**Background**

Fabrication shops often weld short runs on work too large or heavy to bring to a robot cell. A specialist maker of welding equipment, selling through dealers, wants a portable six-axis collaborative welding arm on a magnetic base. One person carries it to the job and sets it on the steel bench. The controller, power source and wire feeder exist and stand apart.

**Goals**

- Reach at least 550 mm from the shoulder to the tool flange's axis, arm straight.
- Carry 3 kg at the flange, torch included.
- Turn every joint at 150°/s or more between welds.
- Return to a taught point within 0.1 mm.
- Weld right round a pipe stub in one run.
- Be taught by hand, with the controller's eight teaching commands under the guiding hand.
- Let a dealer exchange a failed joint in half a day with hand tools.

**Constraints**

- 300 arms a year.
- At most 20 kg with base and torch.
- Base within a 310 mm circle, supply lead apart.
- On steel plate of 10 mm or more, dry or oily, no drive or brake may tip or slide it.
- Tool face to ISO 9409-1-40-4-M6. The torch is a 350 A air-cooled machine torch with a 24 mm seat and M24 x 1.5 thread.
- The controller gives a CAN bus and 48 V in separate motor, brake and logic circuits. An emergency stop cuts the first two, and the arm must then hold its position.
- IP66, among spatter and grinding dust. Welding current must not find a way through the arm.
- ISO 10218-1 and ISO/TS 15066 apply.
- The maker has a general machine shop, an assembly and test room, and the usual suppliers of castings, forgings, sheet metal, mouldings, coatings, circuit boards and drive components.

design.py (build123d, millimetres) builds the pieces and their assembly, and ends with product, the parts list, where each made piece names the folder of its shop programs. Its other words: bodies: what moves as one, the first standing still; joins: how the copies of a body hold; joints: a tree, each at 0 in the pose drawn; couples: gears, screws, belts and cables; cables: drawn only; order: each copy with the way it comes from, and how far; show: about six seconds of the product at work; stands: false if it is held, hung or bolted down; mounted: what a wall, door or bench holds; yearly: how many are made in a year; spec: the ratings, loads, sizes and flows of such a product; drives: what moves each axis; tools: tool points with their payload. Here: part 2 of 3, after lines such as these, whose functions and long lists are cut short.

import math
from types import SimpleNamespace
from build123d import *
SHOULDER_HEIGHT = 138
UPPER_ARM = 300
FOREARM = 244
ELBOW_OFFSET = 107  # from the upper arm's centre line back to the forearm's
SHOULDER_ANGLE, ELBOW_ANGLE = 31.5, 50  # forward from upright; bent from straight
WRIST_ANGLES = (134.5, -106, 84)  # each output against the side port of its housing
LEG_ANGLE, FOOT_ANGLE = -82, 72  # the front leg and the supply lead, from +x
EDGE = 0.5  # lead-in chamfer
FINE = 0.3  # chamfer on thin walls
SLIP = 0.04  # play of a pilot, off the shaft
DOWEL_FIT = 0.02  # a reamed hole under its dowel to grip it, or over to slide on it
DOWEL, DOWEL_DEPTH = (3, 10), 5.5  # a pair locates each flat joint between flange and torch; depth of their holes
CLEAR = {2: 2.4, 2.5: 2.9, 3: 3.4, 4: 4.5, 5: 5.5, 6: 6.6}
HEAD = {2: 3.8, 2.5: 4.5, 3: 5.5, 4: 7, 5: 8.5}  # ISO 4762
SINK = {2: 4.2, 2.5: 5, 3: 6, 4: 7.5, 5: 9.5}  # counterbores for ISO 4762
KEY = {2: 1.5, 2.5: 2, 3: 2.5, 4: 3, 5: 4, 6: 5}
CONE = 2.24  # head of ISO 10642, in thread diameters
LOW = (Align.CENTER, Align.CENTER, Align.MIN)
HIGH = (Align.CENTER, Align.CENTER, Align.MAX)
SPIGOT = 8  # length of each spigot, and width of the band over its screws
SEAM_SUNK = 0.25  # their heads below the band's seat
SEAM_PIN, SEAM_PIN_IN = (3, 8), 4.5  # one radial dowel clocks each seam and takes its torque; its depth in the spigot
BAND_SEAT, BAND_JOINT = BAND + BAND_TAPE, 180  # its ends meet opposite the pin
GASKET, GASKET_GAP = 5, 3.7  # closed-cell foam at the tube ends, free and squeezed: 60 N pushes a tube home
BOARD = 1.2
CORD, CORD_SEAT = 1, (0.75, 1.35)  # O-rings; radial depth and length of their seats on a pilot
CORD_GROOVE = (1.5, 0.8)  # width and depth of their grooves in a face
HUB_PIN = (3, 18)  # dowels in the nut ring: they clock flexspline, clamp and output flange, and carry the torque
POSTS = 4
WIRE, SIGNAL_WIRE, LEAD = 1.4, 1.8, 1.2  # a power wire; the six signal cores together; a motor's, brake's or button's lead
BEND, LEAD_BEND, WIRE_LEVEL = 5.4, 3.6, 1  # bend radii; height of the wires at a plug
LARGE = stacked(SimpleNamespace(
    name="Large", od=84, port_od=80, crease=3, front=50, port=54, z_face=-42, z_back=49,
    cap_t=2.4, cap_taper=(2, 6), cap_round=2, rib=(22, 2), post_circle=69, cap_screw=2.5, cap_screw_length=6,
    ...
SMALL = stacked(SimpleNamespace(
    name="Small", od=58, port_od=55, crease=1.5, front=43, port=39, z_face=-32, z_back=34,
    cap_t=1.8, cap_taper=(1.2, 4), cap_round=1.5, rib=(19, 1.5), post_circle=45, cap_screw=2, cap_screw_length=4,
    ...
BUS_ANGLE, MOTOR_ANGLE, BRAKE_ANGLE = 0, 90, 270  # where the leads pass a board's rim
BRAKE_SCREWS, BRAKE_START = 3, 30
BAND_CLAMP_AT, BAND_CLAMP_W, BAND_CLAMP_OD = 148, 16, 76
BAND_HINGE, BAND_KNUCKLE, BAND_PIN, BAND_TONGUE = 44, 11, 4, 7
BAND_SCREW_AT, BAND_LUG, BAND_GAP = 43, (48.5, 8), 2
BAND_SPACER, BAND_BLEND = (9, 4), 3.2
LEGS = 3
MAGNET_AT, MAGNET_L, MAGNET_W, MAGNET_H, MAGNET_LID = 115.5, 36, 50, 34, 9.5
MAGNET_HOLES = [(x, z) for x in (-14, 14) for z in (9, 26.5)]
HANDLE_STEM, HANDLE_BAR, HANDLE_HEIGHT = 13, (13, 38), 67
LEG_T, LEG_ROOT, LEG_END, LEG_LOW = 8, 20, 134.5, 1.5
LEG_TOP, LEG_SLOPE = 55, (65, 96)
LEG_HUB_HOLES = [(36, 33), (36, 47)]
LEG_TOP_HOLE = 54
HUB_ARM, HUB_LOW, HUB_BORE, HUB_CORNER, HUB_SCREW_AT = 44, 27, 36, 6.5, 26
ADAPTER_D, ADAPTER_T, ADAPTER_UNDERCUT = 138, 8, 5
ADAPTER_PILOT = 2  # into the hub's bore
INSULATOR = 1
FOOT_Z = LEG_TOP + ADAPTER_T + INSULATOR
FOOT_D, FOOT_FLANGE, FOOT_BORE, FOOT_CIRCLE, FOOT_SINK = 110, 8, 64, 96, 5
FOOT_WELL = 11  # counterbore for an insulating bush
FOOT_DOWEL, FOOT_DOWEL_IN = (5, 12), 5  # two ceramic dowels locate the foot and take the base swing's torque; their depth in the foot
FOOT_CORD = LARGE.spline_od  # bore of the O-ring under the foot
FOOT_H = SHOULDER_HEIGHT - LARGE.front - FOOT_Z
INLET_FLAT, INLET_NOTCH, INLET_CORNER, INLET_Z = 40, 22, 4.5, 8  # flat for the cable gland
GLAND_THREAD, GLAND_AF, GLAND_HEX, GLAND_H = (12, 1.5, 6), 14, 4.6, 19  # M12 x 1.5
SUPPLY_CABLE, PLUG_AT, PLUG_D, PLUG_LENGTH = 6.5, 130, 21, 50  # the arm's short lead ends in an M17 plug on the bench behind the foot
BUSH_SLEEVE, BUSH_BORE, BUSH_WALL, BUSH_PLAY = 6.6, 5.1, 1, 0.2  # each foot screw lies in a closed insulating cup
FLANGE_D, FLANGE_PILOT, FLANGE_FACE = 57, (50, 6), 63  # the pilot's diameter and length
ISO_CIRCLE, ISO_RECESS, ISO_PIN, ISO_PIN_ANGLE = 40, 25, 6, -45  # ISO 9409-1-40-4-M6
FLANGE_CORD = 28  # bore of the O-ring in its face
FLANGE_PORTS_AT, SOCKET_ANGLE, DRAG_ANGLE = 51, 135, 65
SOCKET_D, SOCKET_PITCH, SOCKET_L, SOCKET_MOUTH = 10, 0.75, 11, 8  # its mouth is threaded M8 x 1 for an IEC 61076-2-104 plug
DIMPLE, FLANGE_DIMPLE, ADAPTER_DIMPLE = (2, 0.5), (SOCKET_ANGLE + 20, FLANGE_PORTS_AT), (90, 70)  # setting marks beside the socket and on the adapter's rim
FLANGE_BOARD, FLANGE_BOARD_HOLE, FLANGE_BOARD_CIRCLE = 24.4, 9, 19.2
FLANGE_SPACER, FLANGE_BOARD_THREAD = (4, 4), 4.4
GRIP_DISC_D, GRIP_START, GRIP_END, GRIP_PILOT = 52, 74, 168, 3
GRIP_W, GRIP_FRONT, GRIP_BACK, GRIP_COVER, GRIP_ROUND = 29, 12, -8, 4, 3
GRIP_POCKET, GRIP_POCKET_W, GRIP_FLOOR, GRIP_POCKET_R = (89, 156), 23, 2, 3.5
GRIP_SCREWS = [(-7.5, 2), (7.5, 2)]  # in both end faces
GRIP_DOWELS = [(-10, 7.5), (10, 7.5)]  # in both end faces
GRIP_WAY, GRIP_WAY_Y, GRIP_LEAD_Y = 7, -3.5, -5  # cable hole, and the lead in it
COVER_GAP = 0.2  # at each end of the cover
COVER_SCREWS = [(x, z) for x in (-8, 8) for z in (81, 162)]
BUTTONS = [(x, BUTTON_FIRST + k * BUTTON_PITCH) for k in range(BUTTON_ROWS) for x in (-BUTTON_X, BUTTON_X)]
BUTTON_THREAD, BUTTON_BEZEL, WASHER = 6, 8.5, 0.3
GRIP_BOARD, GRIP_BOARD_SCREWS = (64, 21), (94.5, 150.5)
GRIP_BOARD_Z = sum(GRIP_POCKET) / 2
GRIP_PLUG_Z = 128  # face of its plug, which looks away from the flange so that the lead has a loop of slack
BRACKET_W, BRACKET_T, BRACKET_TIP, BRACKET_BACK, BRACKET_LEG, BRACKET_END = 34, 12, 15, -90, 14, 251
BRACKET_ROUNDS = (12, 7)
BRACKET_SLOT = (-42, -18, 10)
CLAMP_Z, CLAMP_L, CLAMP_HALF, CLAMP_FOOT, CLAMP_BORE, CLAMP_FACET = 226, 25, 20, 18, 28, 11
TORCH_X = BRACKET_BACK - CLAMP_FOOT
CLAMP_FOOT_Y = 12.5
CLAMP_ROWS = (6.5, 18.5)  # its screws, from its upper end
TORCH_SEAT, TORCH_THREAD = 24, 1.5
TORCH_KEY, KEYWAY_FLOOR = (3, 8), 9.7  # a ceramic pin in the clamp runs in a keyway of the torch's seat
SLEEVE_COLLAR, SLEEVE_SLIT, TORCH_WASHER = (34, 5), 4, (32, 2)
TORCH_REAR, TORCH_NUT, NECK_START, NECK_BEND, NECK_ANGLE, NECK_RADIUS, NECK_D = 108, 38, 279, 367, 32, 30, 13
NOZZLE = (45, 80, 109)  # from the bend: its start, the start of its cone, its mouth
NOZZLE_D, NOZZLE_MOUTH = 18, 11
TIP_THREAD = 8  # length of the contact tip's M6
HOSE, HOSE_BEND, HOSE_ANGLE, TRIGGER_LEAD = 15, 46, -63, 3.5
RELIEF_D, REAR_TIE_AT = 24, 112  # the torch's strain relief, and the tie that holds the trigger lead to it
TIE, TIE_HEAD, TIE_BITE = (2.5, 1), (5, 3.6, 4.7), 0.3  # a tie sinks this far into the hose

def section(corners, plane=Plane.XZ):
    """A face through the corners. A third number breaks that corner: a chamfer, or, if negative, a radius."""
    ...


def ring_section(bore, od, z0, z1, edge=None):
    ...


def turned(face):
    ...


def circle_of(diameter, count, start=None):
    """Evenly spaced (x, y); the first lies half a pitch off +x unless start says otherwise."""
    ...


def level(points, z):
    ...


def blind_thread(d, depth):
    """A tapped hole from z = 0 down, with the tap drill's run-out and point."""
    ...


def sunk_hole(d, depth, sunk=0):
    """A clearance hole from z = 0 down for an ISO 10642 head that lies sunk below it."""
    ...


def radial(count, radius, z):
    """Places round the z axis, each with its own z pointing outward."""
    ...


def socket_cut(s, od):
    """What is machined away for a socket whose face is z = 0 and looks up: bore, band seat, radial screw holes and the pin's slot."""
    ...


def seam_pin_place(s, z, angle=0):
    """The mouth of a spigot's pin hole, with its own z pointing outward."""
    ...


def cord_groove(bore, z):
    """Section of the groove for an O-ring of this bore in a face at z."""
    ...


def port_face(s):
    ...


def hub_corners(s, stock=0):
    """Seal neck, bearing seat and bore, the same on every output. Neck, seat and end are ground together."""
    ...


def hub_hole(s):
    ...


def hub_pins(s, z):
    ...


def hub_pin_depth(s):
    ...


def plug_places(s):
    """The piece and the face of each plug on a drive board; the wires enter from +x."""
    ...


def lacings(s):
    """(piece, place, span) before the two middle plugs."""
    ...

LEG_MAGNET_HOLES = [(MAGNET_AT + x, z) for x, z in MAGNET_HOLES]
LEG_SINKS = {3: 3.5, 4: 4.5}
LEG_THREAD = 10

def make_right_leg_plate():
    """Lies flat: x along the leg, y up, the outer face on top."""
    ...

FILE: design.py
def make_left_leg_plate():
    with BuildPart() as plate:
        add(mirror(make_right_leg_plate(), Plane.XZ, mode=Mode.PRIVATE))
    return plate.part


def legs():
    return [Rot(0, 0, 360 * k / LEGS) for k in range(LEGS)]


def hub_outline():
    half, corners = MAGNET_W / 2, []
    for leg in legs():
        for x, y, *edge in ((HUB_ARM, -half, 1), (HUB_ARM, half, 1), (half / math.tan(math.pi / LEGS), half, -HUB_CORNER)):
            at = (leg * Pos(x, y)).position
            corners.append((at.X, at.Y, *edge))
    return section(corners, Plane.XY)


def hub_side_holes():
    return [leg * Pos(x, side * MAGNET_W / 2, z) * Rot(-90 * side, 0, 0) for leg in legs() for side in (-1, 1) for x, z in LEG_HUB_HOLES]


HUB_SCREWS = circle_of(2 * HUB_SCREW_AT, LEGS, 0)
HUB_THREAD = 12


def make_hub():
    """The star between the leg plates"""
    with BuildPart() as hub:
        extrude(Pos(0, 0, HUB_LOW) * hub_outline(), LEG_TOP - HUB_LOW, dir=(0, 0, 1))
        Hole(HUB_BORE / 2, LEG_TOP)
        with Locations(*level(HUB_SCREWS, LEG_TOP)):
            add(blind_thread(5, HUB_THREAD), mode=Mode.SUBTRACT)
        with Locations(*hub_side_holes()):
            add(blind_thread(4, LEG_THREAD), mode=Mode.SUBTRACT)
    return hub.part


ADAPTER_LEG_HOLES = [tuple((leg * Pos(LEG_TOP_HOLE, side * (MAGNET_W + LEG_T) / 2)).position)[:2] for leg in legs() for side in (-1, 1)]
ADAPTER_FOOT_HOLES = circle_of(FOOT_CIRCLE, 4, FOOT_ANGLE - LEG_ANGLE + 45)
FOOT_DOWELS, ADAPTER_DOWELS = (circle_of(FOOT_CIRCLE, 2, 90 + turn) for turn in (0, FOOT_ANGLE - LEG_ANGLE))
ADAPTER_SINKS = {4: 4.5, 5: 5.3}


def adapter_section():
    r, pilot = ADAPTER_D / 2, HUB_BORE / 2 - 0.05
    return section([(pilot - 4, -ADAPTER_PILOT), (pilot, -ADAPTER_PILOT, EDGE), (pilot, 0), (r, 0, ADAPTER_UNDERCUT), (r, ADAPTER_T, 1), (pilot - 4, ADAPTER_T, EDGE)])


def make_adapter_plate():
    with BuildPart() as plate:
        revolve(adapter_section(), Axis.Z)
        for d, holes in ((4, ADAPTER_LEG_HOLES), (5, HUB_SCREWS)):
            with Locations(*level(holes, ADAPTER_T)):
                CounterBoreHole(CLEAR[d] / 2, SINK[d] / 2, ADAPTER_SINKS[d])
        with Locations(*level(ADAPTER_FOOT_HOLES, ADAPTER_T)):
            Hole(2.5)
        with Locations(*level(ADAPTER_DOWELS, ADAPTER_T)):
            Hole((FOOT_DOWEL[0] - DOWEL_FIT) / 2)
    return plate.part


BUSH_HOLE = BUSH_SLEEVE + BUSH_PLAY


def make_insulating_disc():
    """Keeps welding current in the bench out of the arm, and closes the foot"""
    with BuildPart() as disc:
        with BuildSketch():
            Circle(FOOT_D / 2)
            with Locations(*circle_of(FOOT_CIRCLE, 4)):
                Circle(BUSH_HOLE / 2, mode=Mode.SUBTRACT)
            with Locations(*FOOT_DOWELS):
                Circle(CLEAR[5] / 2, mode=Mode.SUBTRACT)
        extrude(amount=INSULATOR)
    return disc.part


def foot_section():
    neck, seat, socket, low = LARGE.od / 2, LARGE.od / 2 - BAND_SEAT, LARGE.spigot / 2, FOOT_H - SPIGOT
    return section([(FOOT_BORE / 2, 0, EDGE), (FOOT_D / 2, 0, EDGE), (FOOT_D / 2, FOOT_FLANGE, 1), (neck, FOOT_FLANGE, -EDGE), (neck, low), (seat, low), (seat, FOOT_H),
                    (socket, FOOT_H, EDGE), (socket, low), (FOOT_BORE / 2, low)])


FOOT_INLET = Pos(INLET_FLAT, 0, INLET_Z) * Rot(0, 90, 0)


def make_foot():
    with BuildPart() as foot:
        revolve(foot_section(), Axis.Z)
        revolve(cord_groove(FOOT_CORD, 0), Axis.Z, mode=Mode.SUBTRACT)
        with Locations((0, 0, FOOT_H)):
            add(socket_cut(LARGE, LARGE.od), mode=Mode.SUBTRACT)
        with Locations(*level(circle_of(FOOT_CIRCLE, 4), FOOT_FLANGE)):
            CounterBoreHole(BUSH_HOLE / 2, FOOT_WELL / 2, FOOT_SINK, FOOT_FLANGE)
        with Locations(*level(FOOT_DOWELS, 0)):
            Hole((FOOT_DOWEL[0] + DOWEL_FIT) / 2, FOOT_DOWEL_IN + EDGE)
        extrude(inlet_notch(), FOOT_H - SPIGOT, mode=Mode.SUBTRACT)
        with Locations(FOOT_INLET):
            Hole(GLAND_THREAD[0] / 2, 12)
    return foot.part


def inlet_notch():
    with BuildSketch() as sketch:
        with Locations((INLET_FLAT + 15, 0)):
            RectangleRounded(30, INLET_NOTCH, INLET_CORNER)
    return sketch.sketch


MAGNET_THREAD = 8
LID_SCREWS, LID_SINK = [(x, y) for x in (-9, 9) for y in (-18, 18)], (6.4, 4)


def make_magnet_body():
    with BuildPart() as body:
        Box(MAGNET_L, MAGNET_W, MAGNET_H, align=LOW)
        chamfer(body.edges().filter_by(Axis.Z), EDGE)
        with Locations(*[(side * MAGNET_L / 2, 0, 0) for side in (-1, 1)]):
            Box(0.8, 0.8, MAGNET_H, align=LOW, mode=Mode.SUBTRACT)  # seam between the poles
        Box(MAGNET_L, 14, 3, mode=Mode.SUBTRACT)  # relief between the pole shoes
        with Locations(*[Pos(x, side * MAGNET_W / 2, z) * Rot(90, 0, 0) for side in (-1, 1) for x, z in MAGNET_HOLES]):
            Hole(1.5, MAGNET_THREAD)
        with Locations(*[Pos(MAGNET_L / 2, y, 18) * Rot(0, 90, 0) for y in (-19.5, 19.5)]):
            Hole(2, 2)
    return body.part


def make_magnet_lid():
    top = MAGNET_H + MAGNET_LID
    with BuildPart() as lid:
        with BuildSketch(Plane.XY.offset(MAGNET_H)):
            RectangleRounded(MAGNET_L, MAGNET_W, 2)
        extrude(amount=MAGNET_LID)
        chamfer(lid.edges().group_by(Axis.Z)[-1], 0.8)
        with Locations((0, 0, top)):
            Cylinder(11, 1.2, align=LOW)
            Hole(HANDLE_STEM / 2 - 1.9, 7)
        with Locations(*level(LID_SCREWS, top)):
            Hole(LID_SINK[0] / 2, LID_SINK[1])
        with Locations(*level(LID_SCREWS, top - LID_SINK[1])):
            Cylinder(HEAD[3] / 2, 3, align=LOW)  # heads of the lid's own screws
            add(hexagon_socket(KEY[3], 3, 2), mode=Mode.SUBTRACT)
        with Locations(*[Pos(0, side * MAGNET_W / 2, top - MAGNET_LID / 2) * Rot(90, 0, 0) for side in (-1, 1)]):
            Hole(1.5, 3)
    return lid.part


def make_magnet_handle():
    low, (bar, length) = MAGNET_H + MAGNET_LID + 1.4, HANDLE_BAR
    with BuildPart() as handle:
        with Locations((0, 0, HANDLE_HEIGHT)):
            Cylinder(bar / 2, length, rotation=(90, 0, 0))
        fillet(handle.edges().filter_by(GeomType.CIRCLE), 2.5)
        with Locations((0, 0, low)):
            Cylinder(HANDLE_STEM / 2 - FINE, HANDLE_HEIGHT - low, align=LOW)
            Cylinder(HANDLE_STEM / 2 - 2, 8, align=HIGH)
        with Locations(Pos(HANDLE_STEM / 2, 0, low + 6) * Rot(0, 90, 0)):
            Hole(2, 1.5)  # cross pin
    return handle.part


BUSH_CUP = FOOT_WELL - BUSH_PLAY - 2 * BUSH_WALL
BUSH_RIM = 2 * BUSH_WALL + 5.2  # over the screw's head and its cap


def make_insulating_bush():
    """Its sleeve reaches down through the insulating disc, and its cup up past the screw's head."""
    r, low = (FOOT_WELL - BUSH_PLAY) / 2, FOOT_SINK - FOOT_FLANGE - INSULATOR + BUSH_PLAY
    return turned(section([(BUSH_BORE / 2, low), (BUSH_SLEEVE / 2, low), (BUSH_SLEEVE / 2, 0), (r, 0), (r, BUSH_RIM, FINE), (BUSH_CUP / 2, BUSH_RIM), (BUSH_CUP / 2, BUSH_WALL), (BUSH_BORE / 2, BUSH_WALL)]))


def make_bush_cap():
    """Keeps spatter and grinding dust out of the cup."""
    r = BUSH_CUP / 2 + 0.02
    return turned(section([(0, BUSH_RIM - BUSH_WALL), (r, BUSH_RIM - BUSH_WALL, FINE), (r, BUSH_RIM), (0, BUSH_RIM)]))


def make_cable_gland():
    """Body, seal and dome nut in one"""
    r, dome, bore = GLAND_THREAD[0] / 2, GLAND_AF / 2 - FINE, SUPPLY_CABLE / 2
    with BuildPart() as gland:
        for low, high in ((0, GLAND_HEX), (GLAND_HEX + 1, GLAND_H - 7)):
            with BuildSketch(Plane.XY.offset(low)):
                RegularPolygon(GLAND_AF / 2, 6, major_radius=False, rotation=30)
            extrude(amount=high - low)
        revolve(section([(0, -GLAND_THREAD[2]), (r, -GLAND_THREAD[2], EDGE), (r, GLAND_HEX + 1), (dome, GLAND_HEX + 1), (dome, GLAND_H, -3), (0, GLAND_H)]), Axis.Z)
        Hole(bore, GLAND_H)
    return gland.part


def make_supply_plug():
    """The lead enters at z = 0; the controller's cable screws onto the far end. Both halves are jacketed, so their earthed shells can't touch the bench, which carries the welding current."""
    r, end = PLUG_D / 2, PLUG_LENGTH
    return turned(section([(0, 0), (r - 3, 0, 1), (r - 3, 10), (r, 10, EDGE), (r, end - 12, EDGE), (r - 2, end - 12), (r - 2, end, EDGE), (r - 3.5, end), (r - 3.5, end - 9), (0, end - 9)]))


# ================================================================ tool
ISO_THREAD, ISO_PIN_DEPTH = 11, 6
ISO_PIN_AT = circle_of(ISO_CIRCLE, 1, ISO_PIN_ANGLE)[0]


def tool_flange_section(stock=0):
    """In the tool's frame, where the joint's z is turned round."""
    hub = [(r, -z, *edge) for r, z, *edge in hub_corners(SMALL, stock)]
    pilot, step = FLANGE_PILOT[0] / 2, FLANGE_FACE - FLANGE_PILOT[1]
    return section([(ISO_RECESS / 2, FLANGE_FACE, EDGE), (pilot, FLANGE_FACE, EDGE), (pilot, step), (FLANGE_D / 2, step, FINE), (FLANGE_D / 2, SMALL.front, EDGE), *hub, (ISO_RECESS / 2, -SMALL.hub_seat)])


def on_rim(d, angle, z):
    return Rot(0, 0, angle) * Pos(d / 2, 0, z) * Rot(0, 90, 0)


def flange_port(angle):
    return on_rim(FLANGE_D, angle, FLANGE_PORTS_AT)


FLANGE_FLOOR = -SMALL.hub_seat
FLANGE_BOARD_SCREWS = circle_of(FLANGE_BOARD_CIRCLE, 2, 0)
FLANGE_PLUGS = {"bus": ("Signal plug", Rot(0, 0, 55) * Pos(-BEND, 0)), "grip": ("Tool plug", Pos(3 * WIRE, GRIP_LEAD_Y) * Rot(0, 0, 180)),
                "socket": ("Tool plug", Rot(0, 0, SOCKET_ANGLE) * Pos(10, 0)), "drag": ("Button plug", Rot(0, 0, DRAG_ANGLE) * Pos(10, 0))}


def make_tool_flange():
    """ISO 9409-1-40-4-M6."""
    with BuildPart() as flange:
        revolve(tool_flange_section(), Axis.Z)
        revolve(cord_groove(FLANGE_CORD, FLANGE_FACE), Axis.Z, mode=Mode.SUBTRACT)
        with Locations(*hub_pins(SMALL, -SMALL.z_hub)):
            Hole((HUB_PIN[0] + DOWEL_FIT) / 2, hub_pin_depth(SMALL))
        with Locations(*level(FLANGE_BOARD_SCREWS, FLANGE_FLOOR)):
            add(blind_thread(2, FLANGE_BOARD_THREAD), mode=Mode.SUBTRACT)
        with Locations(on_rim(FLANGE_D, *FLANGE_DIMPLE)):
            Hole(DIMPLE[0] / 2, DIMPLE[1])
        with Locations(*level(circle_of(SMALL.hub_circle, SMALL.hub_screws), FLANGE_FACE)):
            Hole(hub_hole(SMALL) / 2)
        with Locations(*level(circle_of(ISO_CIRCLE, 4, 0), FLANGE_FACE)):
            add(blind_thread(6, ISO_THREAD), mode=Mode.SUBTRACT)
        with Locations((*ISO_PIN_AT, FLANGE_FACE)):
            Hole(ISO_PIN / 2, ISO_PIN_DEPTH + 1)
        for angle, d in ((SOCKET_ANGLE, SOCKET_D), (DRAG_ANGLE, BUTTON_THREAD)):
            with Locations(flange_port(angle)):
                Hole(d / 2, (FLANGE_D - ISO_RECESS) / 2 + 1.2)
    return flange.part


def make_flange_board():
    """Ends the bus, and supplies the flange's socket and the grip with 24 V"""
    with BuildPart() as board:
        with BuildSketch():
            Circle(FLANGE_BOARD / 2)
            Circle(FLANGE_BOARD_HOLE / 2, mode=Mode.SUBTRACT)
            with Locations(*FLANGE_BOARD_SCREWS):
                Circle(1.1, mode=Mode.SUBTRACT)
        extrude(amount=BOARD)
    return board.part


SOCKET_RIM, SOCKET_DEPTH = (11.4, 0.6), 6


def make_tool_socket():
    """Draws up on its rim; a plug's threaded sleeve screws into its mouth, round the insert."""
    r, mouth, (rim, high) = SOCKET_D / 2, SOCKET_MOUTH / 2, SOCKET_RIM
    return turned(section([(0, -SOCKET_L), (r, -SOCKET_L), (r, 0), (rim / 2, 0), (rim / 2, high, FINE), (mouth, high), (mouth, -SOCKET_DEPTH), (2.5, -SOCKET_DEPTH), (2.5, 0), (0, 0)]))


BUTTON_LENGTH = GRIP_FRONT - GRIP_FLOOR + WASHER


def make_push_button():
    r = BUTTON_THREAD / 2
    return turned(section([(0, -BUTTON_LENGTH), (r, -BUTTON_LENGTH), (r, 0), (BUTTON_BEZEL / 2, 0), (BUTTON_BEZEL / 2, 1.2, 0.6), (r - 0.2, 1.2), (r - 0.2, 0.8), (r - 0.5, 0.8), (r - 0.5, 2.8, -1.5), (0, 2.8)]))


GRIP_DISC_SINK = 6


def grip_adapter_section():
    pilot, r = (ISO_RECESS - SLIP) / 2, GRIP_DISC_D / 2
    return section([(0, FLANGE_FACE - GRIP_PILOT), (pilot, FLANGE_FACE - GRIP_PILOT, FINE), (pilot, FLANGE_FACE), (r - 2, FLANGE_FACE), (r - 2, FLANGE_FACE + 2), (r, FLANGE_FACE + 2, EDGE), (r, GRIP_START, EDGE), (0, GRIP_START)])


def make_grip_adapter():
    with BuildPart() as disc:
        revolve(grip_adapter_section(), Axis.Z)
        with Locations(*level(circle_of(ISO_CIRCLE, 4, 0), GRIP_START)):
            Hole(CLEAR[6] / 2)
        with Locations((*ISO_PIN_AT, FLANGE_FACE)):
            Hole((ISO_PIN - DOWEL_FIT) / 2, ISO_PIN_DEPTH)
        with Locations(*[Pos(x, y, FLANGE_FACE - GRIP_PILOT) * Rot(180, 0, 0) for x, y in GRIP_SCREWS]):
            CounterBoreHole(CLEAR[4] / 2, SINK[4] / 2, GRIP_DISC_SINK)
        with Locations((0, GRIP_WAY_Y, GRIP_START)):
            Hole(GRIP_WAY / 2)
        with Locations(*level(GRIP_DOWELS, GRIP_START)):
            Hole((DOWEL[0] + DOWEL_FIT) / 2, DOWEL_DEPTH)
        with Locations(on_rim(GRIP_DISC_D, *ADAPTER_DIMPLE)):
            Hole(DIMPLE[0] / 2, DIMPLE[1])
    return disc.part


def on_front(x, z, y=GRIP_FRONT):
    return Pos(x, y, z) * Rot(-90, 0, 0)


def on_back(x, z, y=GRIP_BACK):
    return Pos(x, y, z) * Rot(90, 0, 0)


def grip_pocket():
    with BuildSketch(Plane.XZ.offset(-GRIP_FLOOR)) as pocket:
        with Locations((0, GRIP_BOARD_Z)):
            RectangleRounded(GRIP_POCKET_W, GRIP_POCKET[1] - GRIP_POCKET[0], GRIP_POCKET_R)
    return pocket.sketch


GRIP_THREAD, COVER_THREAD, BOARD_THREAD = 9.5, 5, 5.5


def grip_ends(holes):
    """These holes in both end faces, each with its own z pointing outward."""
    return [Pos(x, y, z) * Rot(turn, 0, 0) for z, turn in ((GRIP_START, 180), (GRIP_END, 0)) for x, y in holes]


def make_grip():
    half = GRIP_W / 2
    with BuildPart() as grip:
        extrude(section([(-half, GRIP_BACK), (half, GRIP_BACK), (half, GRIP_FRONT, -GRIP_ROUND), (-half, GRIP_FRONT, -GRIP_ROUND)], Plane.XY.offset(GRIP_START)), GRIP_END - GRIP_START)
        extrude(grip_pocket(), GRIP_FLOOR - GRIP_BACK, mode=Mode.SUBTRACT)
        with Locations(*[on_front(x, z) for x, z in BUTTONS]):
            Hole(BUTTON_THREAD / 2)
        with Locations(*grip_ends(GRIP_SCREWS)):
            add(blind_thread(4, GRIP_THREAD), mode=Mode.SUBTRACT)
        with Locations(*grip_ends(GRIP_DOWELS)):
            Hole((DOWEL[0] - DOWEL_FIT) / 2, DOWEL[1] / 2)
        with Locations(*[on_back(x, z) for x, z in COVER_SCREWS]):
            add(blind_thread(2.5, COVER_THREAD), mode=Mode.SUBTRACT)
        with Locations(*[on_back(0, z, GRIP_FLOOR) for z in GRIP_BOARD_SCREWS]):
            add(blind_thread(2, BOARD_THREAD), mode=Mode.SUBTRACT)
        with Locations((0, GRIP_WAY_Y, GRIP_START)):
            Hole(GRIP_WAY / 2, GRIP_POCKET[0] - GRIP_START + 1)
    return grip.part


def make_grip_cover():
    half, low = GRIP_W / 2, GRIP_BACK - GRIP_COVER
    with BuildPart() as cover:
        extrude(section([(-half, low, -GRIP_ROUND), (half, low, -GRIP_ROUND), (half, GRIP_BACK), (-half, GRIP_BACK)], Plane.XY.offset(GRIP_START + COVER_GAP)), GRIP_END - GRIP_START - 2 * COVER_GAP)
        with Locations(*[on_back(x, z, low) for x, z in COVER_SCREWS]):
            add(sunk_hole(2.5, GRIP_COVER), mode=Mode.SUBTRACT)
    return cover.part


def make_grip_board():
    """Reads the buttons; x runs along the grip"""
    with BuildPart() as board:
        with BuildSketch():
            RectangleRounded(*GRIP_BOARD, GRIP_POCKET_R - 1)
            with Locations(*[(z - GRIP_BOARD_Z, 0) for z in GRIP_BOARD_SCREWS]):
                Circle(1.1, mode=Mode.SUBTRACT)
        extrude(amount=BOARD)
    return board.part


def bracket_outline():
    inner, under = BRACKET_BACK + BRACKET_LEG, GRIP_END + BRACKET_T
    return section([(BRACKET_TIP, GRIP_END), (BRACKET_TIP, under), (inner, under, -BRACKET_ROUNDS[1]), (inner, BRACKET_END), (BRACKET_BACK, BRACKET_END), (BRACKET_BACK, GRIP_END, -BRACKET_ROUNDS[0])])


def bracket_slot():
    start, end, width = BRACKET_SLOT
    with BuildSketch(Plane.XY.offset(GRIP_END)) as slot:
        with Locations(((start + end) / 2, 0)):
            SlotOverall(end - start, width)
    return slot.sketch


CLAMP_FOOT_HOLES = [(y, CLAMP_Z + z) for y in (-CLAMP_FOOT_Y, CLAMP_FOOT_Y) for z in CLAMP_ROWS]
CLAMP_MIDDLE, CLAMP_END = CLAMP_Z + CLAMP_L / 2, CLAMP_Z + CLAMP_L
CLAMP_DOWELS = [(y, CLAMP_MIDDLE) for y in (-CLAMP_FOOT_Y, CLAMP_FOOT_Y)]
BRACKET_DOWEL_PLACES = [*[Pos(x, y, GRIP_END) * Rot(180, 0, 0) for x, y in GRIP_DOWELS], *[Pos(BRACKET_BACK, y, z) * Rot(0, -90, 0) for y, z in CLAMP_DOWELS]]
BRACKET_SINK = 4.2
CLAMP_SCREW, CLAMP_SINK, CLAMP_THREAD = 3, 3.5, 6.5  # the clamp's screws; depth of their counterbores, and of their threads beside its bore


def make_torch_bracket():
    with BuildPart() as bracket:
        extrude(bracket_outline(), BRACKET_W / 2, both=True)
        extrude(bracket_slot(), BRACKET_T, mode=Mode.SUBTRACT)
        with Locations(*level(GRIP_SCREWS, GRIP_END + BRACKET_T)):
            CounterBoreHole(CLEAR[4] / 2, SINK[4] / 2, BRACKET_SINK, BRACKET_T)
        with Locations(*[Pos(BRACKET_BACK + BRACKET_LEG, y, z) * Rot(0, 90, 0) for y, z in CLAMP_FOOT_HOLES]):
            CounterBoreHole(CLEAR[CLAMP_SCREW] / 2, SINK[CLAMP_SCREW] / 2, CLAMP_SINK, BRACKET_LEG)
        with Locations(*BRACKET_DOWEL_PLACES):
            Hole((DOWEL[0] + DOWEL_FIT) / 2, DOWEL_DEPTH)
    return bracket.part


def torch_clamp_outline():
    h, foot, flat = CLAMP_HALF, BRACKET_W / 2, CLAMP_HALF - CLAMP_FACET
    side = [(CLAMP_FOOT, foot), (flat + h - foot, foot, -6), (flat, h), (-flat, h), (-h, flat)]
    return section([*side, *[(x, -y, *edge) for x, y, *edge in side[::-1]]], Plane.XY.offset(CLAMP_Z))


def on_foot(y, z):
    return Pos(CLAMP_FOOT, y, z) * Rot(0, 90, 0)


CLAMP_FOOT_PLACES, CLAMP_DOWEL_PLACES = ([on_foot(*hole) for hole in holes] for holes in (CLAMP_FOOT_HOLES, CLAMP_DOWELS))
CLAMP_KEY_PLACE = on_foot(0, CLAMP_MIDDLE)
CLAMP_SET_PLACES = [on_front(0, CLAMP_Z + z, CLAMP_HALF) for z in CLAMP_ROWS]


def make_torch_clamp():
    """About the torch's axis; its foot faces +x. Two set screws close the sleeve on the torch."""
    with BuildPart() as clamp:
        extrude(torch_clamp_outline(), CLAMP_L, dir=(0, 0, 1))
        Hole(CLAMP_BORE / 2, CLAMP_Z + CLAMP_L)
        with Locations(*CLAMP_SET_PLACES):
            Hole(2.5, CLAMP_HALF - CLAMP_BORE / 2 + 1)
        with Locations(*CLAMP_FOOT_PLACES):
            add(blind_thread(CLAMP_SCREW, CLAMP_THREAD), mode=Mode.SUBTRACT)
        with Locations(*CLAMP_DOWEL_PLACES):
            Hole((DOWEL[0] - DOWEL_FIT) / 2, DOWEL[1] / 2)
        with Locations(CLAMP_KEY_PLACE):
            Hole((TORCH_KEY[0] - DOWEL_FIT) / 2, TORCH_KEY[1])
    return clamp.part


SLEEVE_START, SLEEVE_END = CLAMP_Z - SLEEVE_COLLAR[1], CLAMP_END - EDGE
NUT_START = CLAMP_END + TORCH_WASHER[1]  # the nut draws the torch's shoulder and the sleeve's collar against the clamp


def torch_sleeve_section():
    r, collar = (CLAMP_BORE - SLIP) / 2, SLEEVE_COLLAR[0] / 2
    return section([(TORCH_SEAT / 2, SLEEVE_START, EDGE), (collar, SLEEVE_START, 1), (collar, CLAMP_Z), (r, CLAMP_Z), (r, SLEEVE_END, EDGE), (TORCH_SEAT / 2, SLEEVE_END, EDGE)])


def make_torch_sleeve():
    """Insulates the torch from the arm; the key passes through its slit."""
    with BuildPart() as sleeve:
        revolve(torch_sleeve_section(), Axis.Z)
        with Locations((0, 0, SLEEVE_START)):
            Box(CLAMP_BORE, SLEEVE_SLIT, SLEEVE_END - SLEEVE_START, align=(Align.MIN, Align.CENTER, Align.MIN), mode=Mode.SUBTRACT)
    return sleeve.part


NECK_SEAT = NECK_START - 6  # where the neck meets the body

def make_torch_body():
    seat = TORCH_SEAT / 2
    with BuildPart() as body:
        with BuildSketch(Plane.XZ):
            with BuildLine():
                belly = Spline((13, 140), (15, 160), (18, 188), (17.5, 204), (15.5, SLEEVE_START))
                Polyline(belly @ 1, (seat, SLEEVE_START), (seat, NECK_SEAT), (3, NECK_SEAT), (3, TORCH_REAR), (10.5, TORCH_REAR), (RELIEF_D / 2, TORCH_REAR + 2), (RELIEF_D / 2, REAR_TIE_AT + 2), belly @ 0)
            make_face()
        revolve(axis=Axis.Z)
        for k in range(6):  # ribs of the strain relief
            revolve(ring_section(22, 30, 118 + 3.6 * k, 119.4 + 3.6 * k), Axis.Z, mode=Mode.SUBTRACT)
        with Locations(on_front(-4, 178, 18)):
            Hole(3, 4)  # screws of the handle's shells
        with Locations(on_rim(36, 50, 196)):
            Hole(1.5, 3)
        with Locations((KEYWAY_FLOOR, 0, CLAMP_MIDDLE - TORCH_KEY[0])):
            Box(seat, TORCH_KEY[0] + DOWEL_FIT, NECK_SEAT - CLAMP_Z, align=(Align.MIN, Align.CENTER, Align.MIN), mode=Mode.SUBTRACT)
    return body.part


def make_torch_nut():
    with BuildPart() as nut:
        revolve(section([(TORCH_SEAT / 2, NUT_START), (TORCH_NUT / 2 - 1, NUT_START, EDGE), (TORCH_NUT / 2, NECK_START, 1), (9, NECK_START), (9, NECK_START + 7), (NECK_D / 2, NECK_START + 7),
                         (NECK_D / 2, NECK_SEAT), (TORCH_SEAT / 2, NECK_SEAT)]), Axis.Z)
        with Locations((0, 0, NUT_START)):
            with PolarLocations(TORCH_NUT / 2 - 1.5, 6):
                Box(2, TORCH_NUT / 2, NECK_START - NUT_START, align=(Align.MIN, Align.CENTER, Align.MIN), mode=Mode.SUBTRACT)  # flats for the hand
        with Locations(on_rim(TORCH_NUT, 180, NUT_START + 7)):
            Hole(1.5, 4)  # for a pin spanner
    return nut.part


NECK_END = Pos(0, 0, NECK_BEND) * Rot(0, NECK_ANGLE, 0)


def make_torch_neck():
    collar = NECK_START + 7
    with BuildPart() as neck:
        with BuildLine() as path:
            FilletPolyline((0, 0, NECK_SEAT), (0, 0, NECK_BEND), tuple((NECK_END * Pos(0, 0, NOZZLE[0] + 20)).position), radius=NECK_RADIUS)
        with BuildSketch(Plane.XY.offset(NECK_SEAT)):
            Circle(NECK_D / 2)
            Circle(3, mode=Mode.SUBTRACT)
        sweep(path=path.line)
        revolve(section([(4, collar), (10, collar, 0.6), (10, collar + 4), (9.3, collar + 4.5), (10, collar + 5), (10, collar + 15, 1.5), (4, collar + 15)]), Axis.Z)
    return neck.part


def make_torch_nozzle():
    (start, cone, mouth), r = NOZZLE, NOZZLE_D / 2
    with BuildPart() as nozzle:
        revolve(section([(NECK_D / 2, start), (r, start, 1), (r, cone), (r - 0.8, cone), (r - 0.8, cone + 8), (NOZZLE_MOUTH / 2, mouth), (NOZZLE_MOUTH / 2 - 1, mouth), (NECK_D / 2, cone + 8)]), Axis.Z)
        for z in (start + 6, cone - 9, cone - 5):
            revolve(ring_section(NOZZLE_D - 1, NOZZLE_D + 1, z, z + 1), Axis.Z, mode=Mode.SUBTRACT)
        with Locations(on_rim(NOZZLE_D, 90, start + 3.5)):
            Hole(1, 1.5)  # the ends of its spring clip
        with Locations(on_rim(NOZZLE_D - 1, 180, start + 3.5)):
            Cylinder(1.5, 2.5, align=LOW)
    return nozzle.part


def make_contact_tip():
    start, mouth = NOZZLE[0] + 20, NOZZLE[2]
    return turned(section([(0.6, start - TIP_THREAD), (3, start - TIP_THREAD), (3, start), (5, start), (5, start + 14), (3, start + 16), (3, mouth - 8), (1.8, mouth - 1), (0.6, mouth - 1)]))


def tied_bundle(d, more):
    """Something of this diameter with the trigger lead beside it on +y."""
    with BuildSketch() as bundle:
        Circle(d / 2 + more)
        with Locations((0, (d + TRIGGER_LEAD) / 2)):
            Circle(TRIGGER_LEAD / 2 + more)
        make_hull()
    return bundle.sketch


def make_hose_tie(d):
    (width, thick), (length, high, wide) = TIE, TIE_HEAD
    with BuildPart() as tie:
        extrude(tied_bundle(d, thick), width / 2, both=True)
        with Locations((d / 2, 0, 0)):
            Box(high, length, wide, align=(Align.MIN, Align.CENTER, Align.CENTER))
        extrude(tied_bundle(d, 0), wide, both=True, mode=Mode.SUBTRACT)
    return tie.part


# ================================================================ standard parts
def hexagon_socket(af, top, depth):
    with BuildPart() as key:
        with BuildSketch(Plane.XY.offset(top)):
            RegularPolygon(af / 2, 6, major_radius=False)
        extrude(amount=-depth)
    return key.part


def make_screw(standard, d, length):
    r, tip = d / 2, [(0, -length), (d / 2, -length, 0.12 * d)]
    head, top, af, depth = {
        "ISO4762": lambda: ([(r, 0), (HEAD[d] / 2, 0), (HEAD[d] / 2, d, 0.08 * d)], d, KEY[d], 0.55 * d),
        "ISO10642": lambda: ([(r, r - CONE * r), (CONE * r, 0)], 0, 0.65 * d, 0.45 * d),
        "ISO4026": lambda: ([(r, 0)], 0, d / 2, 0.4 * d),
        "ISO7380": lambda: ([(r, 0), (d * 0.875 + 0.3 * (d < 6), 0), (d * 0.875 + 0.3 * (d < 6), 0.1 * d), (0.68 * d, 0.38 * d, -0.6 * d), (0.4 * d, 0.55 * d)], 0.55 * d, 0.65 * d, 0.35 * d),
    }[standard]()
    with BuildPart() as screw:
        revolve(section([*tip, *head, (0, top)]), Axis.Z)
        add(hexagon_socket(af, top, depth), mode=Mode.SUBTRACT)
    return screw.part


def make_dowel(d, length):
    return turned(section([(0, 0), (d / 2, 0, 0.1 * d), (d / 2, length, 0.1 * d), (0, length)]))


def make_spacer(bore, od, length):
    return turned(ring_section(bore, od, 0, length))


def next_joint(output, s):
    """The housing whose side port sits on this output."""
    return output * Pos(0, 0, -s.pitch) * Rot(0, -90, 0)


BASE = Rot(0, 0, LEG_ANGLE)
FOOT = Pos(0, 0, FOOT_Z) * Rot(0, 0, FOOT_ANGLE)
J1, OUT1 = Pos(0, 0, SHOULDER_HEIGHT) * Rot(0, 0, -90), Pos(0, 0, SHOULDER_HEIGHT) * Rot(0, 0, FOOT_ANGLE)
OUT2 = J1 * Rot(0, 90, 0) * Pos(0, 0, LARGE.pitch)
J2 = OUT2 * Rot(0, 0, 180 + SHOULDER_ANGLE)
J3 = J2 * Pos(UPPER_ARM, 0, 0) * Rot(0, 0, 180)
OUT3 = J3 * Rot(0, 0, ELBOW_ANGLE - 180)
ELBOW = OUT3 * Pos(0, 0, -LARGE.front)
J4 = OUT3 * Pos(FOREARM, 0, -ELBOW_OFFSET) * Rot(0, 180, 0)
OUT4 = J4 * Rot(0, 0, WRIST_ANGLES[0])
J5 = next_joint(OUT4, SMALL)
OUT5 = J5 * Rot(0, 0, WRIST_ANGLES[1])
J6 = next_joint(OUT5, SMALL)
OUT6 = J6 * Rot(0, 0, WRIST_ANGLES[2])
TOOL = OUT6 * Rot(180, 0, 0)
TORCH = TOOL * Pos(TORCH_X, 0, 0)
GRIP_DECK = TOOL * Pos(0, GRIP_FLOOR - WASHER, GRIP_BOARD_Z) * Rot(90, 0, 0) * Rot(0, 0, 90)
FLANGE_DECK = TOOL * Pos(0, 0, FLANGE_FLOOR + FLANGE_SPACER[1])
GRIP_PLUG = Pos(GRIP_PLUG_Z - GRIP_BOARD_Z, 0)
FLIP = Rot(180, 0, 0)
UP, DOWN = (0, 0, 1), (0, 0, -1)

# ================================================================ where each copy goes, and in which order
PLACES, JOINS, JOINTS, COUPLES, DRIVES, CABLES, CAP_STEPS = {}, [], [], [], [], [], []
BODIES = {name: [] for name in ("base", "turret", "upper arm", "forearm", "wrist 1 link", "wrist 2 link", "tool")}


def point(frame, at=(0, 0, 0)):
    return [round(v, 4) for v in (frame * Pos(*at)).position]


def way(frame, along=UP):
    return [round(v, 6) for v in ((frame * Pos(*along)).position - frame.position).normalized()]


def fit(piece, place, body):
    """Notes one copy of a piece, and gives its name."""
    PLACES.setdefault(piece, []).append(place)
    BODIES.setdefault(body, []).append(f"{piece}-{len(PLACES[piece])}")
    return BODIES[body][-1]


def put(copies, frame=None, along=UP, travel=130):
    step = {"put": [copies] if isinstance(copies, str) else copies}
    return step if frame is None else {**step, "from": way(frame, along), "travel": travel}


def screws(piece, places, body, travel=60):
    """One step for screws that all go in the same way."""
    return put([fit(piece, place, body) for place in places], places[0], UP, travel)


def group(name, steps, frame, along=UP, travel=130):
    """Built aside, then brought in."""
    return [{"group": name, "steps": steps}, put("@" + name, frame, along, travel)]


def seam(s, socket, copy, body, band=None, od=None, screw=None):
    """The radial screws of a socket on that copy, and the band that is stuck over them."""
    seat = (od or s.port_od) / 2 - BAND_SEAT - SEAM_SUNK
    steps = [screws(screw or f"{s.name} seam screw", [socket * place], body, 20) for place in radial(s.seam_screws, seat, -SPIGOT / 2)]
    strip = fit(band or f"{s.name} band", socket * Rot(0, 0, BAND_JOINT), body)
    JOINS.append([strip, copy, "glue"])
    return steps + [{"put": [strip], "in_place": "opened"}]


def pressed(piece, places, into, body, depth):
    """One step for dowels that are pressed this deep into holes whose mouths these places are."""
    pins = [fit(piece, place * Pos(0, 0, -depth), body) for place in places]
    JOINS.extend([pin, into, "press"] for pin in pins)
    return put(pins, places[0], UP, 25)


def via(body, frame, at, along):
    return [body, point(frame, at), way(frame, along)]


def backwards(points):
    return [[body, at, [-v for v in along]] for body, at, along in points[::-1]]


def wire(d, finish, points):
    CABLES.append({"d": d, "finish": finish, "through": points})


def to_plug(body, riser, bend, reach=0):
    """Up to this place, and round a bend to the plug that lies toward its -x."""
    return [via(body, riser, (0, 0, -bend), UP), *[via(body, riser, (-x, 0, 0), (-1, 0, 0)) for x in ((bend, reach) if reach > bend else (bend,))]]


def joint_leads(s, body, frame):
    motor, brake = frame * Rot(0, 0, MOTOR_ANGLE), frame * Rot(0, 0, BRAKE_ANGLE)
    start, rise, count = s.motor_od / 2 - s.rim - 2.3, s.z_brake + 4, 3 * s.phase_leads
    for k in range(count):
        y = (k - (count - 1) / 2) * s.phase_pitch
        wire(LEAD, ("yellow", "green", "blue")[k // s.phase_leads] + " plastic",
             [via(body, motor, (start, y, s.z_coil), (0.92, 0, 0.39)), via(body, motor, (s.lead_r, y, rise), UP), *to_plug(body, motor * Pos(s.lead_r, y, s.z_wire), LEAD_BEND)])
    r = s.brake_od / 2
    wire(LEAD, "white plastic", [via(body, brake, (r, 0, rise), (1, 0, 0)), via(body, brake, (s.lead_r, 0, rise + s.lead_r - r), UP), *to_plug(body, brake * Pos(s.lead_r, 0, s.z_wire), LEAD_BEND)])


def twist(frame, output):
    """How far the output, and with it the wires in the cable tube, stands turned against its housing."""
    return round((frame.inverse() * output).orientation.Z, 3)


def joint(s, name, frame, output, case, out, limits, colour="", brake=None):
    """Notes one joint module, whose housing is on body case and whose output is on body out, and gives its order of assembly up to the cap."""
    rotor = name + " rotor"
    part = lambda piece, body=case, place=frame: fit(f"{s.name} {piece}", place, body)
    shell = lambda piece: fit(f"{colour or s.name} {piece}", frame, case)
    housing, stack, windings = shell("housing"), part("stator"), part("windings")
    shaft, magnets = part("rotor shaft", rotor), part("magnet rotor", rotor)
    balls = [[part("ball inner ring", rotor, frame * Pos(0, 0, z)), part("ball outer ring", case, frame * Pos(0, 0, z))] for z in (s.z_front_ball, s.z_rear_ball)]
    guide = [part("tube bearing inner ring", out, output * Pos(0, 0, s.z_guide)), part("tube bearing outer ring", rotor, frame * Pos(0, 0, s.z_guide))]
    motor_ring, generator = part("motor encoder ring", rotor), part("wave generator", rotor)
    tube, nut, inner_seal, cup, clamp, output_ring = (part(piece, out, output) for piece in ("cable tube", "nut ring", "inner seal", "flexspline", "bearing clamp", "output encoder ring"))
    ring, seal, rollers = part("front ring"), part("lip seal"), [part("roller outer ring"), part("roller inner ring", out, output)]
    pins = pressed("Hub pin", [output * Pos(*at) * FLIP for at in hub_pins(s, s.z_nut)], nut, out, s.nut_t)
    if out == "tool":
        flange = [put(fit("Tool flange", TOOL, out)), put(fit("Flange O-ring", TOOL * Pos(0, 0, FLANGE_FACE - CORD_GROOVE[1] / 2), out), frame, DOWN, 20)]
    else:
        spigot = part("output flange", out, output)
        flange = [put(spigot), pressed("Seam pin", [output * seam_pin_place(s, s.z_end + SPIGOT / 2)], spigot, out, SEAM_PIN_IN),
                  put(part("seam O-ring", out, output * Pos(0, 0, s.z_end + CORD_SEAT[1] / 2)), frame, DOWN, 20)]
    board, deck = part("drive board", case, frame * Pos(0, 0, s.z_board)), frame * Pos(0, 0, s.z_deck)
    plugs, laces = [fit(piece, deck * place, case) for piece, place in plug_places(s).values()], [fit(piece, deck * place, case) for piece, place, _ in lacings(s)]
    posts = lambda z: [frame * Rot(0, 0, 360 * (k + 0.5) / POSTS) * Pos(s.post_circle / 2, 0, z) for k in range(POSTS)]
    JOINS.extend([[stack, housing, "glue"], [magnets, shaft, "glue"], [generator, shaft, "glue"], [tube, nut, "glue"], [motor_ring, shaft, "press"], [output_ring, tube, "press"],
                  [seal, ring, "press"], [inner_seal, nut, "press"], *[[inner, shaft, "press"] for inner, _ in balls], *[[plug, board, "solder"] for plug in plugs], *[[lace, board, "linked"] for lace in laces]])
    JOINS.append([balls[0][1], housing, "glue"])  # the front bearing takes the wave generator's thrust both ways; the rear one floats on the wave spring
    steps = [
        put(housing), put([stack, windings], frame),
        *group(name + " shaft", [put(shaft), put(magnets, frame), put(balls[0], frame, DOWN), put(balls[1], frame)], frame),
        put(part("rear plate"), frame), screws(f"{s.name} board post", posts(s.z_brake), case), put(part("wave spring"), frame),
        put([fit(f"{brake or s.name} brake", frame, case), fit(f"{brake or s.name} brake disc", frame, rotor)], frame),
        screws(f"{s.name} brake screw", [frame * Pos(x, y, s.z_brake + s.brake_w - s.brake_sink) for x, y in circle_of(s.brake_circle, BRAKE_SCREWS, BRAKE_START)], case),
        put(motor_ring, frame), put(generator, frame, DOWN), put(part("circular spline"), frame, DOWN),
        *group(name + " cup", [put(nut), pins, put(inner_seal, frame, UP, 20), put(tube, frame, UP, 30), put(cup, frame, DOWN), put(clamp, frame, DOWN)], frame, DOWN),
        put(part("gear sleeve"), frame, DOWN), put(part("front O-ring", case, frame * Pos(0, 0, s.z_face + CORD_SEAT[1] / 2)), frame, DOWN),
        *group(name + " front", [put(ring), put(rollers, frame), put(seal, frame, DOWN)], frame, DOWN),
        screws(f"{s.name} ring screw", [frame * Pos(x, y, s.ring_seat) * FLIP for x, y in circle_of(s.ring_circle, s.ring_screws)], case, 70),
        *group(name + " output", flange, frame, DOWN),
        screws(f"{s.name} hub screw", [output * Pos(x, y, s.hub_seat) * FLIP for x, y in circle_of(s.hub_circle, s.hub_screws)], out),
        put(guide, frame), put(output_ring, frame),
        *group(name + " drive", [put(board), put(plugs, frame, UP, 20), {"put": laces, "in_place": "threaded"}], frame),
        screws(f"{s.name} cap post", posts(s.z_deck), case), put(part("cap O-ring", case, frame * Pos(0, 0, s.z_back - CORD_SEAT[1] / 2)), frame)]
    CAP_STEPS.extend([put(shell("cap"), frame, UP, 30), screws(f"{s.name} cap screw", posts(s.z_top), case, 20)])
    on, moves = sorted((case, out), key=list(BODIES).index)
    rated, peak, speed = RATINGS[name]
    JOINTS.append({"name": name, "type": "hinge", "on": on, "moves": moves, "at": point(frame, (0, 0, s.z_roller + s.roller_w / 2)), "axis": way(frame), "range": list(limits)})
    JOINTS.append({"name": rotor, "type": "hinge", "on": case, "moves": rotor, "at": point(frame, (0, 0, s.z_stack)), "axis": way(frame)})
    COUPLES.append({"follows": rotor, "drive": name, "ratio": -s.ratio if on == case else s.ratio, "between": [generator, cup], "unit": True})
    DRIVES.append({"joint": name, "by": [stack, magnets], "rated": rated, "peak": peak, "speed": speed, "brake": True})
    joint_leads(s, case, frame)
    return group(name + " module", steps, frame, UP if on == out else DOWN)


# Rated and peak torque, and speed. The gears bear 64 and 7.8 N m for good, and are 70 % efficient. The drives limit the peaks to 12.2 and 3.8 A.
# The base swing carries no weight, and its drive stops at 4 A, or 2 A when slowing, so that it can't twist the magnets on the bench.
# Shoulder and elbow slow with 6 A at most, so that they can't tip the base.
RATINGS = {"base swing": (34, 34, 180), "shoulder": (64, 100, 180), "elbow": (64, 100, 180), "wrist 1": (7.8, 22, 180), "wrist 2": (7.8, 22, 200), "flange": (7.8, 22, 200)}
SUPPLY_END = FOOT * Pos(PLUG_AT, 0, PLUG_D / 2 - FOOT_Z) * Rot(0, 90, 0)


def base_steps():
    steps = [put(fit("Hub", BASE, "base"))]
    for k, leg in enumerate((BASE * leg for leg in legs()), 1):
        magnet, sides = leg * Pos(MAGNET_AT, 0, 0), [leg * Pos(0, side * MAGNET_W / 2, 0) * Rot(-90 * side, 0, 0) for side in (-1, 1)]
        for side, plate, piece in zip((1, -1), sides, ("Right leg plate", "Left leg plate")):
            steps += [put(fit(piece, plate, "base"), leg, (1, 0, 0)), screws("Leg screw", [plate * Pos(x, side * z, LEG_T - LEG_SINKS[4]) for x, z in LEG_HUB_HOLES], "base", 20)]
        unit = [fit("Magnet body", magnet, "base"), fit("Magnet lid", magnet, "base"), fit("Magnet handle", magnet, f"magnet handle {k}")]
        JOINTS.append({"name": f"magnet {k}", "type": "hinge", "on": "base", "moves": f"magnet handle {k}", "at": point(magnet, (0, 0, MAGNET_H + MAGNET_LID / 2)), "axis": list(UP), "range": [0, 180], "holds_by": unit[1:]})
        steps.append(put(unit, leg, (1, 0, 0)))
        steps += [screws("Magnet screw", [plate * Pos(x, side * z, LEG_T - LEG_SINKS[3]) for x, z in LEG_MAGNET_HOLES], "base", 20) for side, plate in zip((1, -1), sides)]
    adapter, feet = BASE * Pos(0, 0, LEG_TOP), [FOOT * Pos(x, y, FOOT_FLANGE - FOOT_SINK) for x, y in circle_of(FOOT_CIRCLE, 4)]
    plate, bushes, caps = fit("Adapter plate", adapter, "base"), screws("Insulating bush", feet, "base"), screws("Bush cap", feet, "base")
    JOINS.extend([cap, bush, "press"] for cap, bush in zip(caps["put"], bushes["put"]))
    return steps + [
        put(plate, BASE),
        screws("Leg screw", [adapter * Pos(x, y, ADAPTER_T - ADAPTER_SINKS[4]) for x, y in ADAPTER_LEG_HOLES], "base"),
        screws("Foot screw", [adapter * Pos(x, y, ADAPTER_T - ADAPTER_SINKS[5]) for x, y in HUB_SCREWS], "base"),
        pressed("Foot dowel", [adapter * Pos(x, y, ADAPTER_T) for x, y in ADAPTER_DOWELS], plate, "base", FOOT_DOWEL[1] - FOOT_DOWEL_IN - INSULATOR),
        put(fit("Insulating disc", FOOT * Pos(0, 0, -INSULATOR), "base"), BASE),
        *group("foot", [put(fit("Foot", FOOT, "base")), screws("Cable gland", [FOOT * FOOT_INLET], "base"), put(fit("Foot O-ring", FOOT * Pos(0, 0, CORD_GROOVE[1] / 2), "base"), BASE, DOWN, 20)], BASE),
        bushes, screws("Foot screw", [place * Pos(0, 0, BUSH_WALL) for place in feet], "base"), caps, put(fit("Supply plug", SUPPLY_END, "base"), BASE)]


def tube_steps(s, piece, socket, length, pins, body):
    """A tube with its two gaskets, pins and O-rings, pushed into a socket."""
    gaskets = [fit(f"{s.name} gasket", socket * Pos(0, 0, z - GASKET / 2), body) for z in (GASKET_GAP / 2, length - GASKET_GAP / 2)]
    tube, tip = fit(piece, socket, body), SPIGOT - CORD_SEAT[1] / 2
    cords = [fit(f"{s.name} seam O-ring", socket * Pos(0, 0, z), body) for z in (-tip, length + tip)]
    rings = [put(pair[k], socket, along) for pair in (gaskets, cords) for k, along in enumerate((DOWN, UP))]
    return group(piece, [put(tube), *rings, *[pressed("Seam pin", [socket * place], tube, body, SEAM_PIN_IN) for place in pins]], socket)


def hose_clamp_steps():
    at = J2 * Pos(BAND_CLAMP_AT, 0, 0) * Rot(0, 90, 0) * Rot(0, 0, -90)
    fork, tongue = fit("Hose clamp fork", at, "upper arm"), fit("Hose clamp tongue", at * FLIP, "upper arm")
    pin, lug = fit("Hinge pin", at * Pos(BAND_HINGE, 0, -BAND_CLAMP_W / 2), "upper arm"), at * on_back(-BAND_SCREW_AT, 0, -BAND_GAP / 2 - BAND_LUG[1])
    JOINS.append([pin, fork, "press"])
    return [put(fork, at, (0, -1, 0)), put(tongue, at, (0, 1, 0)), put(pin, at, UP, 25), screws("Clamp spacer", [lug], "upper arm"), screws("Hose clamp screw", [lug * Pos(0, 0, BAND_SPACER[1])], "upper arm")]


def tool_steps():
    on = lambda piece, place=TOOL: fit(piece, place, "tool")
    buttons = [on("Push button", TOOL * on_front(x, z)) for x, z in BUTTONS]
    board, adapter, pin = on("Grip board", GRIP_DECK), on("Grip adapter"), on("Flange pin", TOOL * Pos(*ISO_PIN_AT, FLANGE_FACE - ISO_PIN_DEPTH))
    plug, hub = on("Tool plug", GRIP_DECK * Pos(0, 0, BOARD) * GRIP_PLUG), on("Flange board", FLANGE_DECK)
    hub_plugs = [on(piece, FLANGE_DECK * Pos(0, 0, BOARD) * place) for piece, place in FLANGE_PLUGS.values()]
    handle, liner = on("Grip"), on("Cable bush", TOOL * Pos(0, GRIP_WAY_Y, GRIP_START))
    clamp, sleeve, torch = on("Torch clamp", TORCH), on("Torch sleeve", TORCH), on("Torch body", TORCH)
    neck, nozzle = on("Torch neck", TORCH), on("Torch nozzle", TORCH * NECK_END)
    JOINS.extend([[pin, adapter, "press"], [liner, handle, "glue"]])
    JOINS.append([nozzle, neck, "press"])  # it slips on over the neck's own spring ring
    JOINS.extend([copy, board, "solder"] for copy in (*buttons, plug))  # each button by two short flexible tails, drawn as standing on its pads
    JOINS.extend([copy, hub, "solder"] for copy in hub_plugs)
    dowels = [pressed("Dowel", [TOOL * place for place in grip_ends(GRIP_DOWELS)[k:k + 2]], handle, "tool", DOWEL[1] / 2) for k in (0, 2)]
    grip = [put(handle), *dowels, put(liner, TOOL, DOWN, 30), put(buttons, TOOL, (0, 1, 0), 30), screws("Board washer", [TOOL * on_back(0, z, GRIP_FLOOR) for z in GRIP_BOARD_SCREWS], "tool"),
            *group("grip board", [put(board), put(plug, GRIP_DECK, UP, 20)], GRIP_DECK),
            screws("Board screw", [TOOL * on_back(0, z, GRIP_FLOOR - WASHER - BOARD) for z in GRIP_BOARD_SCREWS], "tool"),
            put(on("Grip cover"), TOOL, (0, -1, 0)), screws("Cover screw", [TOOL * on_back(x, z, GRIP_BACK - GRIP_COVER) for x, z in COVER_SCREWS], "tool"),
            put(adapter, TOOL, DOWN), screws("Bracket screw", [TOOL * Pos(x, y, FLANGE_FACE - GRIP_PILOT + GRIP_DISC_SINK) * FLIP for x, y in GRIP_SCREWS], "tool"), put(pin, TOOL, DOWN)]
    return [
        screws("Tool socket", [TOOL * flange_port(SOCKET_ANGLE)], "tool", 30), screws("Push button", [TOOL * flange_port(DRAG_ANGLE)], "tool", 30),
        screws("Board spacer", [TOOL * Pos(x, y, FLANGE_FLOOR) for x, y in FLANGE_BOARD_SCREWS], "tool"), *group("flange board", [put(hub), put(hub_plugs, TOOL, UP, 20)], TOOL),
        screws("Flange board screw", [FLANGE_DECK * Pos(x, y, BOARD) for x, y in FLANGE_BOARD_SCREWS], "tool"),
        *group("grip", grip, TOOL), screws("Flange screw", [TOOL * Pos(x, y, GRIP_START) for x, y in circle_of(ISO_CIRCLE, 4, 0)], "tool", 25),
        put(on("Torch bracket"), TOOL, UP, 40), screws("Bracket screw", [TOOL * Pos(x, y, GRIP_END + BRACKET_T - BRACKET_SINK) for x, y in GRIP_SCREWS], "tool"),
        *group("torch clamp", [put(clamp), pressed("Dowel", [TORCH * place for place in CLAMP_DOWEL_PLACES], clamp, "tool", DOWEL[1] / 2),
                               pressed("Torch key", [TORCH * CLAMP_KEY_PLACE], clamp, "tool", TORCH_KEY[1])], TOOL, (-1, 0, 0)),
        screws("Torch clamp screw", [TOOL * Pos(BRACKET_BACK + BRACKET_LEG - CLAMP_SINK, y, z) * Rot(0, 90, 0) for y, z in CLAMP_FOOT_HOLES], "tool", 30),
        put(sleeve, TOOL, DOWN, 40), put(torch, TOOL, DOWN, 70), put(on("Torch washer", TORCH * Pos(0, 0, CLAMP_END)), TOOL, UP, 40), put(on("Torch nut", TORCH), TOOL, UP, 40),
        *group("torch neck", [put(neck), put(on("Contact tip", TORCH * NECK_END), TORCH * NECK_END), put(nozzle, TORCH * NECK_END)], TOOL, UP, 20),
        screws("Sleeve screw", [TORCH * place * Pos(0, 0, -SLIP / 2) for place in CLAMP_SET_PLACES], "tool")]


def from_port(steps, socket):
    """A module that is pushed onto a spigot with its side port comes in along that port."""
    return [steps[0], put(steps[1]["put"], socket, DOWN)]


PORT1, PORT2, PORT3 = (frame * port_face(LARGE) for frame in (J1, J2, J3))
PORT4, PORT5, PORT6 = (frame * port_face(SMALL) for frame in (J4, J5, J6))


def station(frame, at, along, beside=(0, 1, 0)):
    """A place on the torch hose: z runs along it, and y toward the trigger lead."""
    return frame * Plane(at, x_dir=Vector(beside).cross(Vector(along)), z_dir=along).location


def hose_way():
    """(body, place, whether a tie sits there), from the torch's rear round its loop and down to the floor."""
    loop, floor, side = TORCH * Rot(0, 0, HOSE_ANGLE), Pos(0, 0, HOSE / 2 + EDGE), (1, 0, 0)
    bend = [loop * Pos(HOSE_BEND, 0, TORCH_REAR) * Rot(0, -angle, 0) * Pos(-HOSE_BEND, 0, 0) * Rot(0, 180, 0) for angle in (0, 80, 140)]
    return [("tool", bend[0], False), ("tool", bend[1], False), ("tool", bend[2], True),
            ("tool", station(loop, (96, 0, 150), (0.1, 0, 1)), True), ("tool", station(loop, (102, 0, 214), (0.05, 0.05, 1)), False), ("tool", station(loop, (103, 6, 277), UP), True),
            ("base", station(floor, (-360, -222, 40), (0.05, -0.35, -1), side), False), ("base", station(floor, (-352, -244, 12), (0.3, -0.75, -0.55), side), True),
            ("base", station(floor, (-338, -275, 0), (0.42, -0.9, 0), side), False), ("base", station(floor, (-302, -350, 0), (0.42, -0.9, 0), side), False)]


REAR_TIE = TORCH * Rot(0, 0, HOSE_ANGLE) * Pos(0, 0, REAR_TIE_AT) * Rot(0, 180, 0)


def tie_steps():
    rear = fit("Torch tie", REAR_TIE, "tool")
    JOINS.append([rear, "Torch body-1", "tie"])
    return [{"put": [rear, *[fit("Hose tie", place, body) for body, place, tied in hose_way() if tied]], "in_place": "tied"}]


def about(middle, swing):
    return (middle - swing, middle + swing)
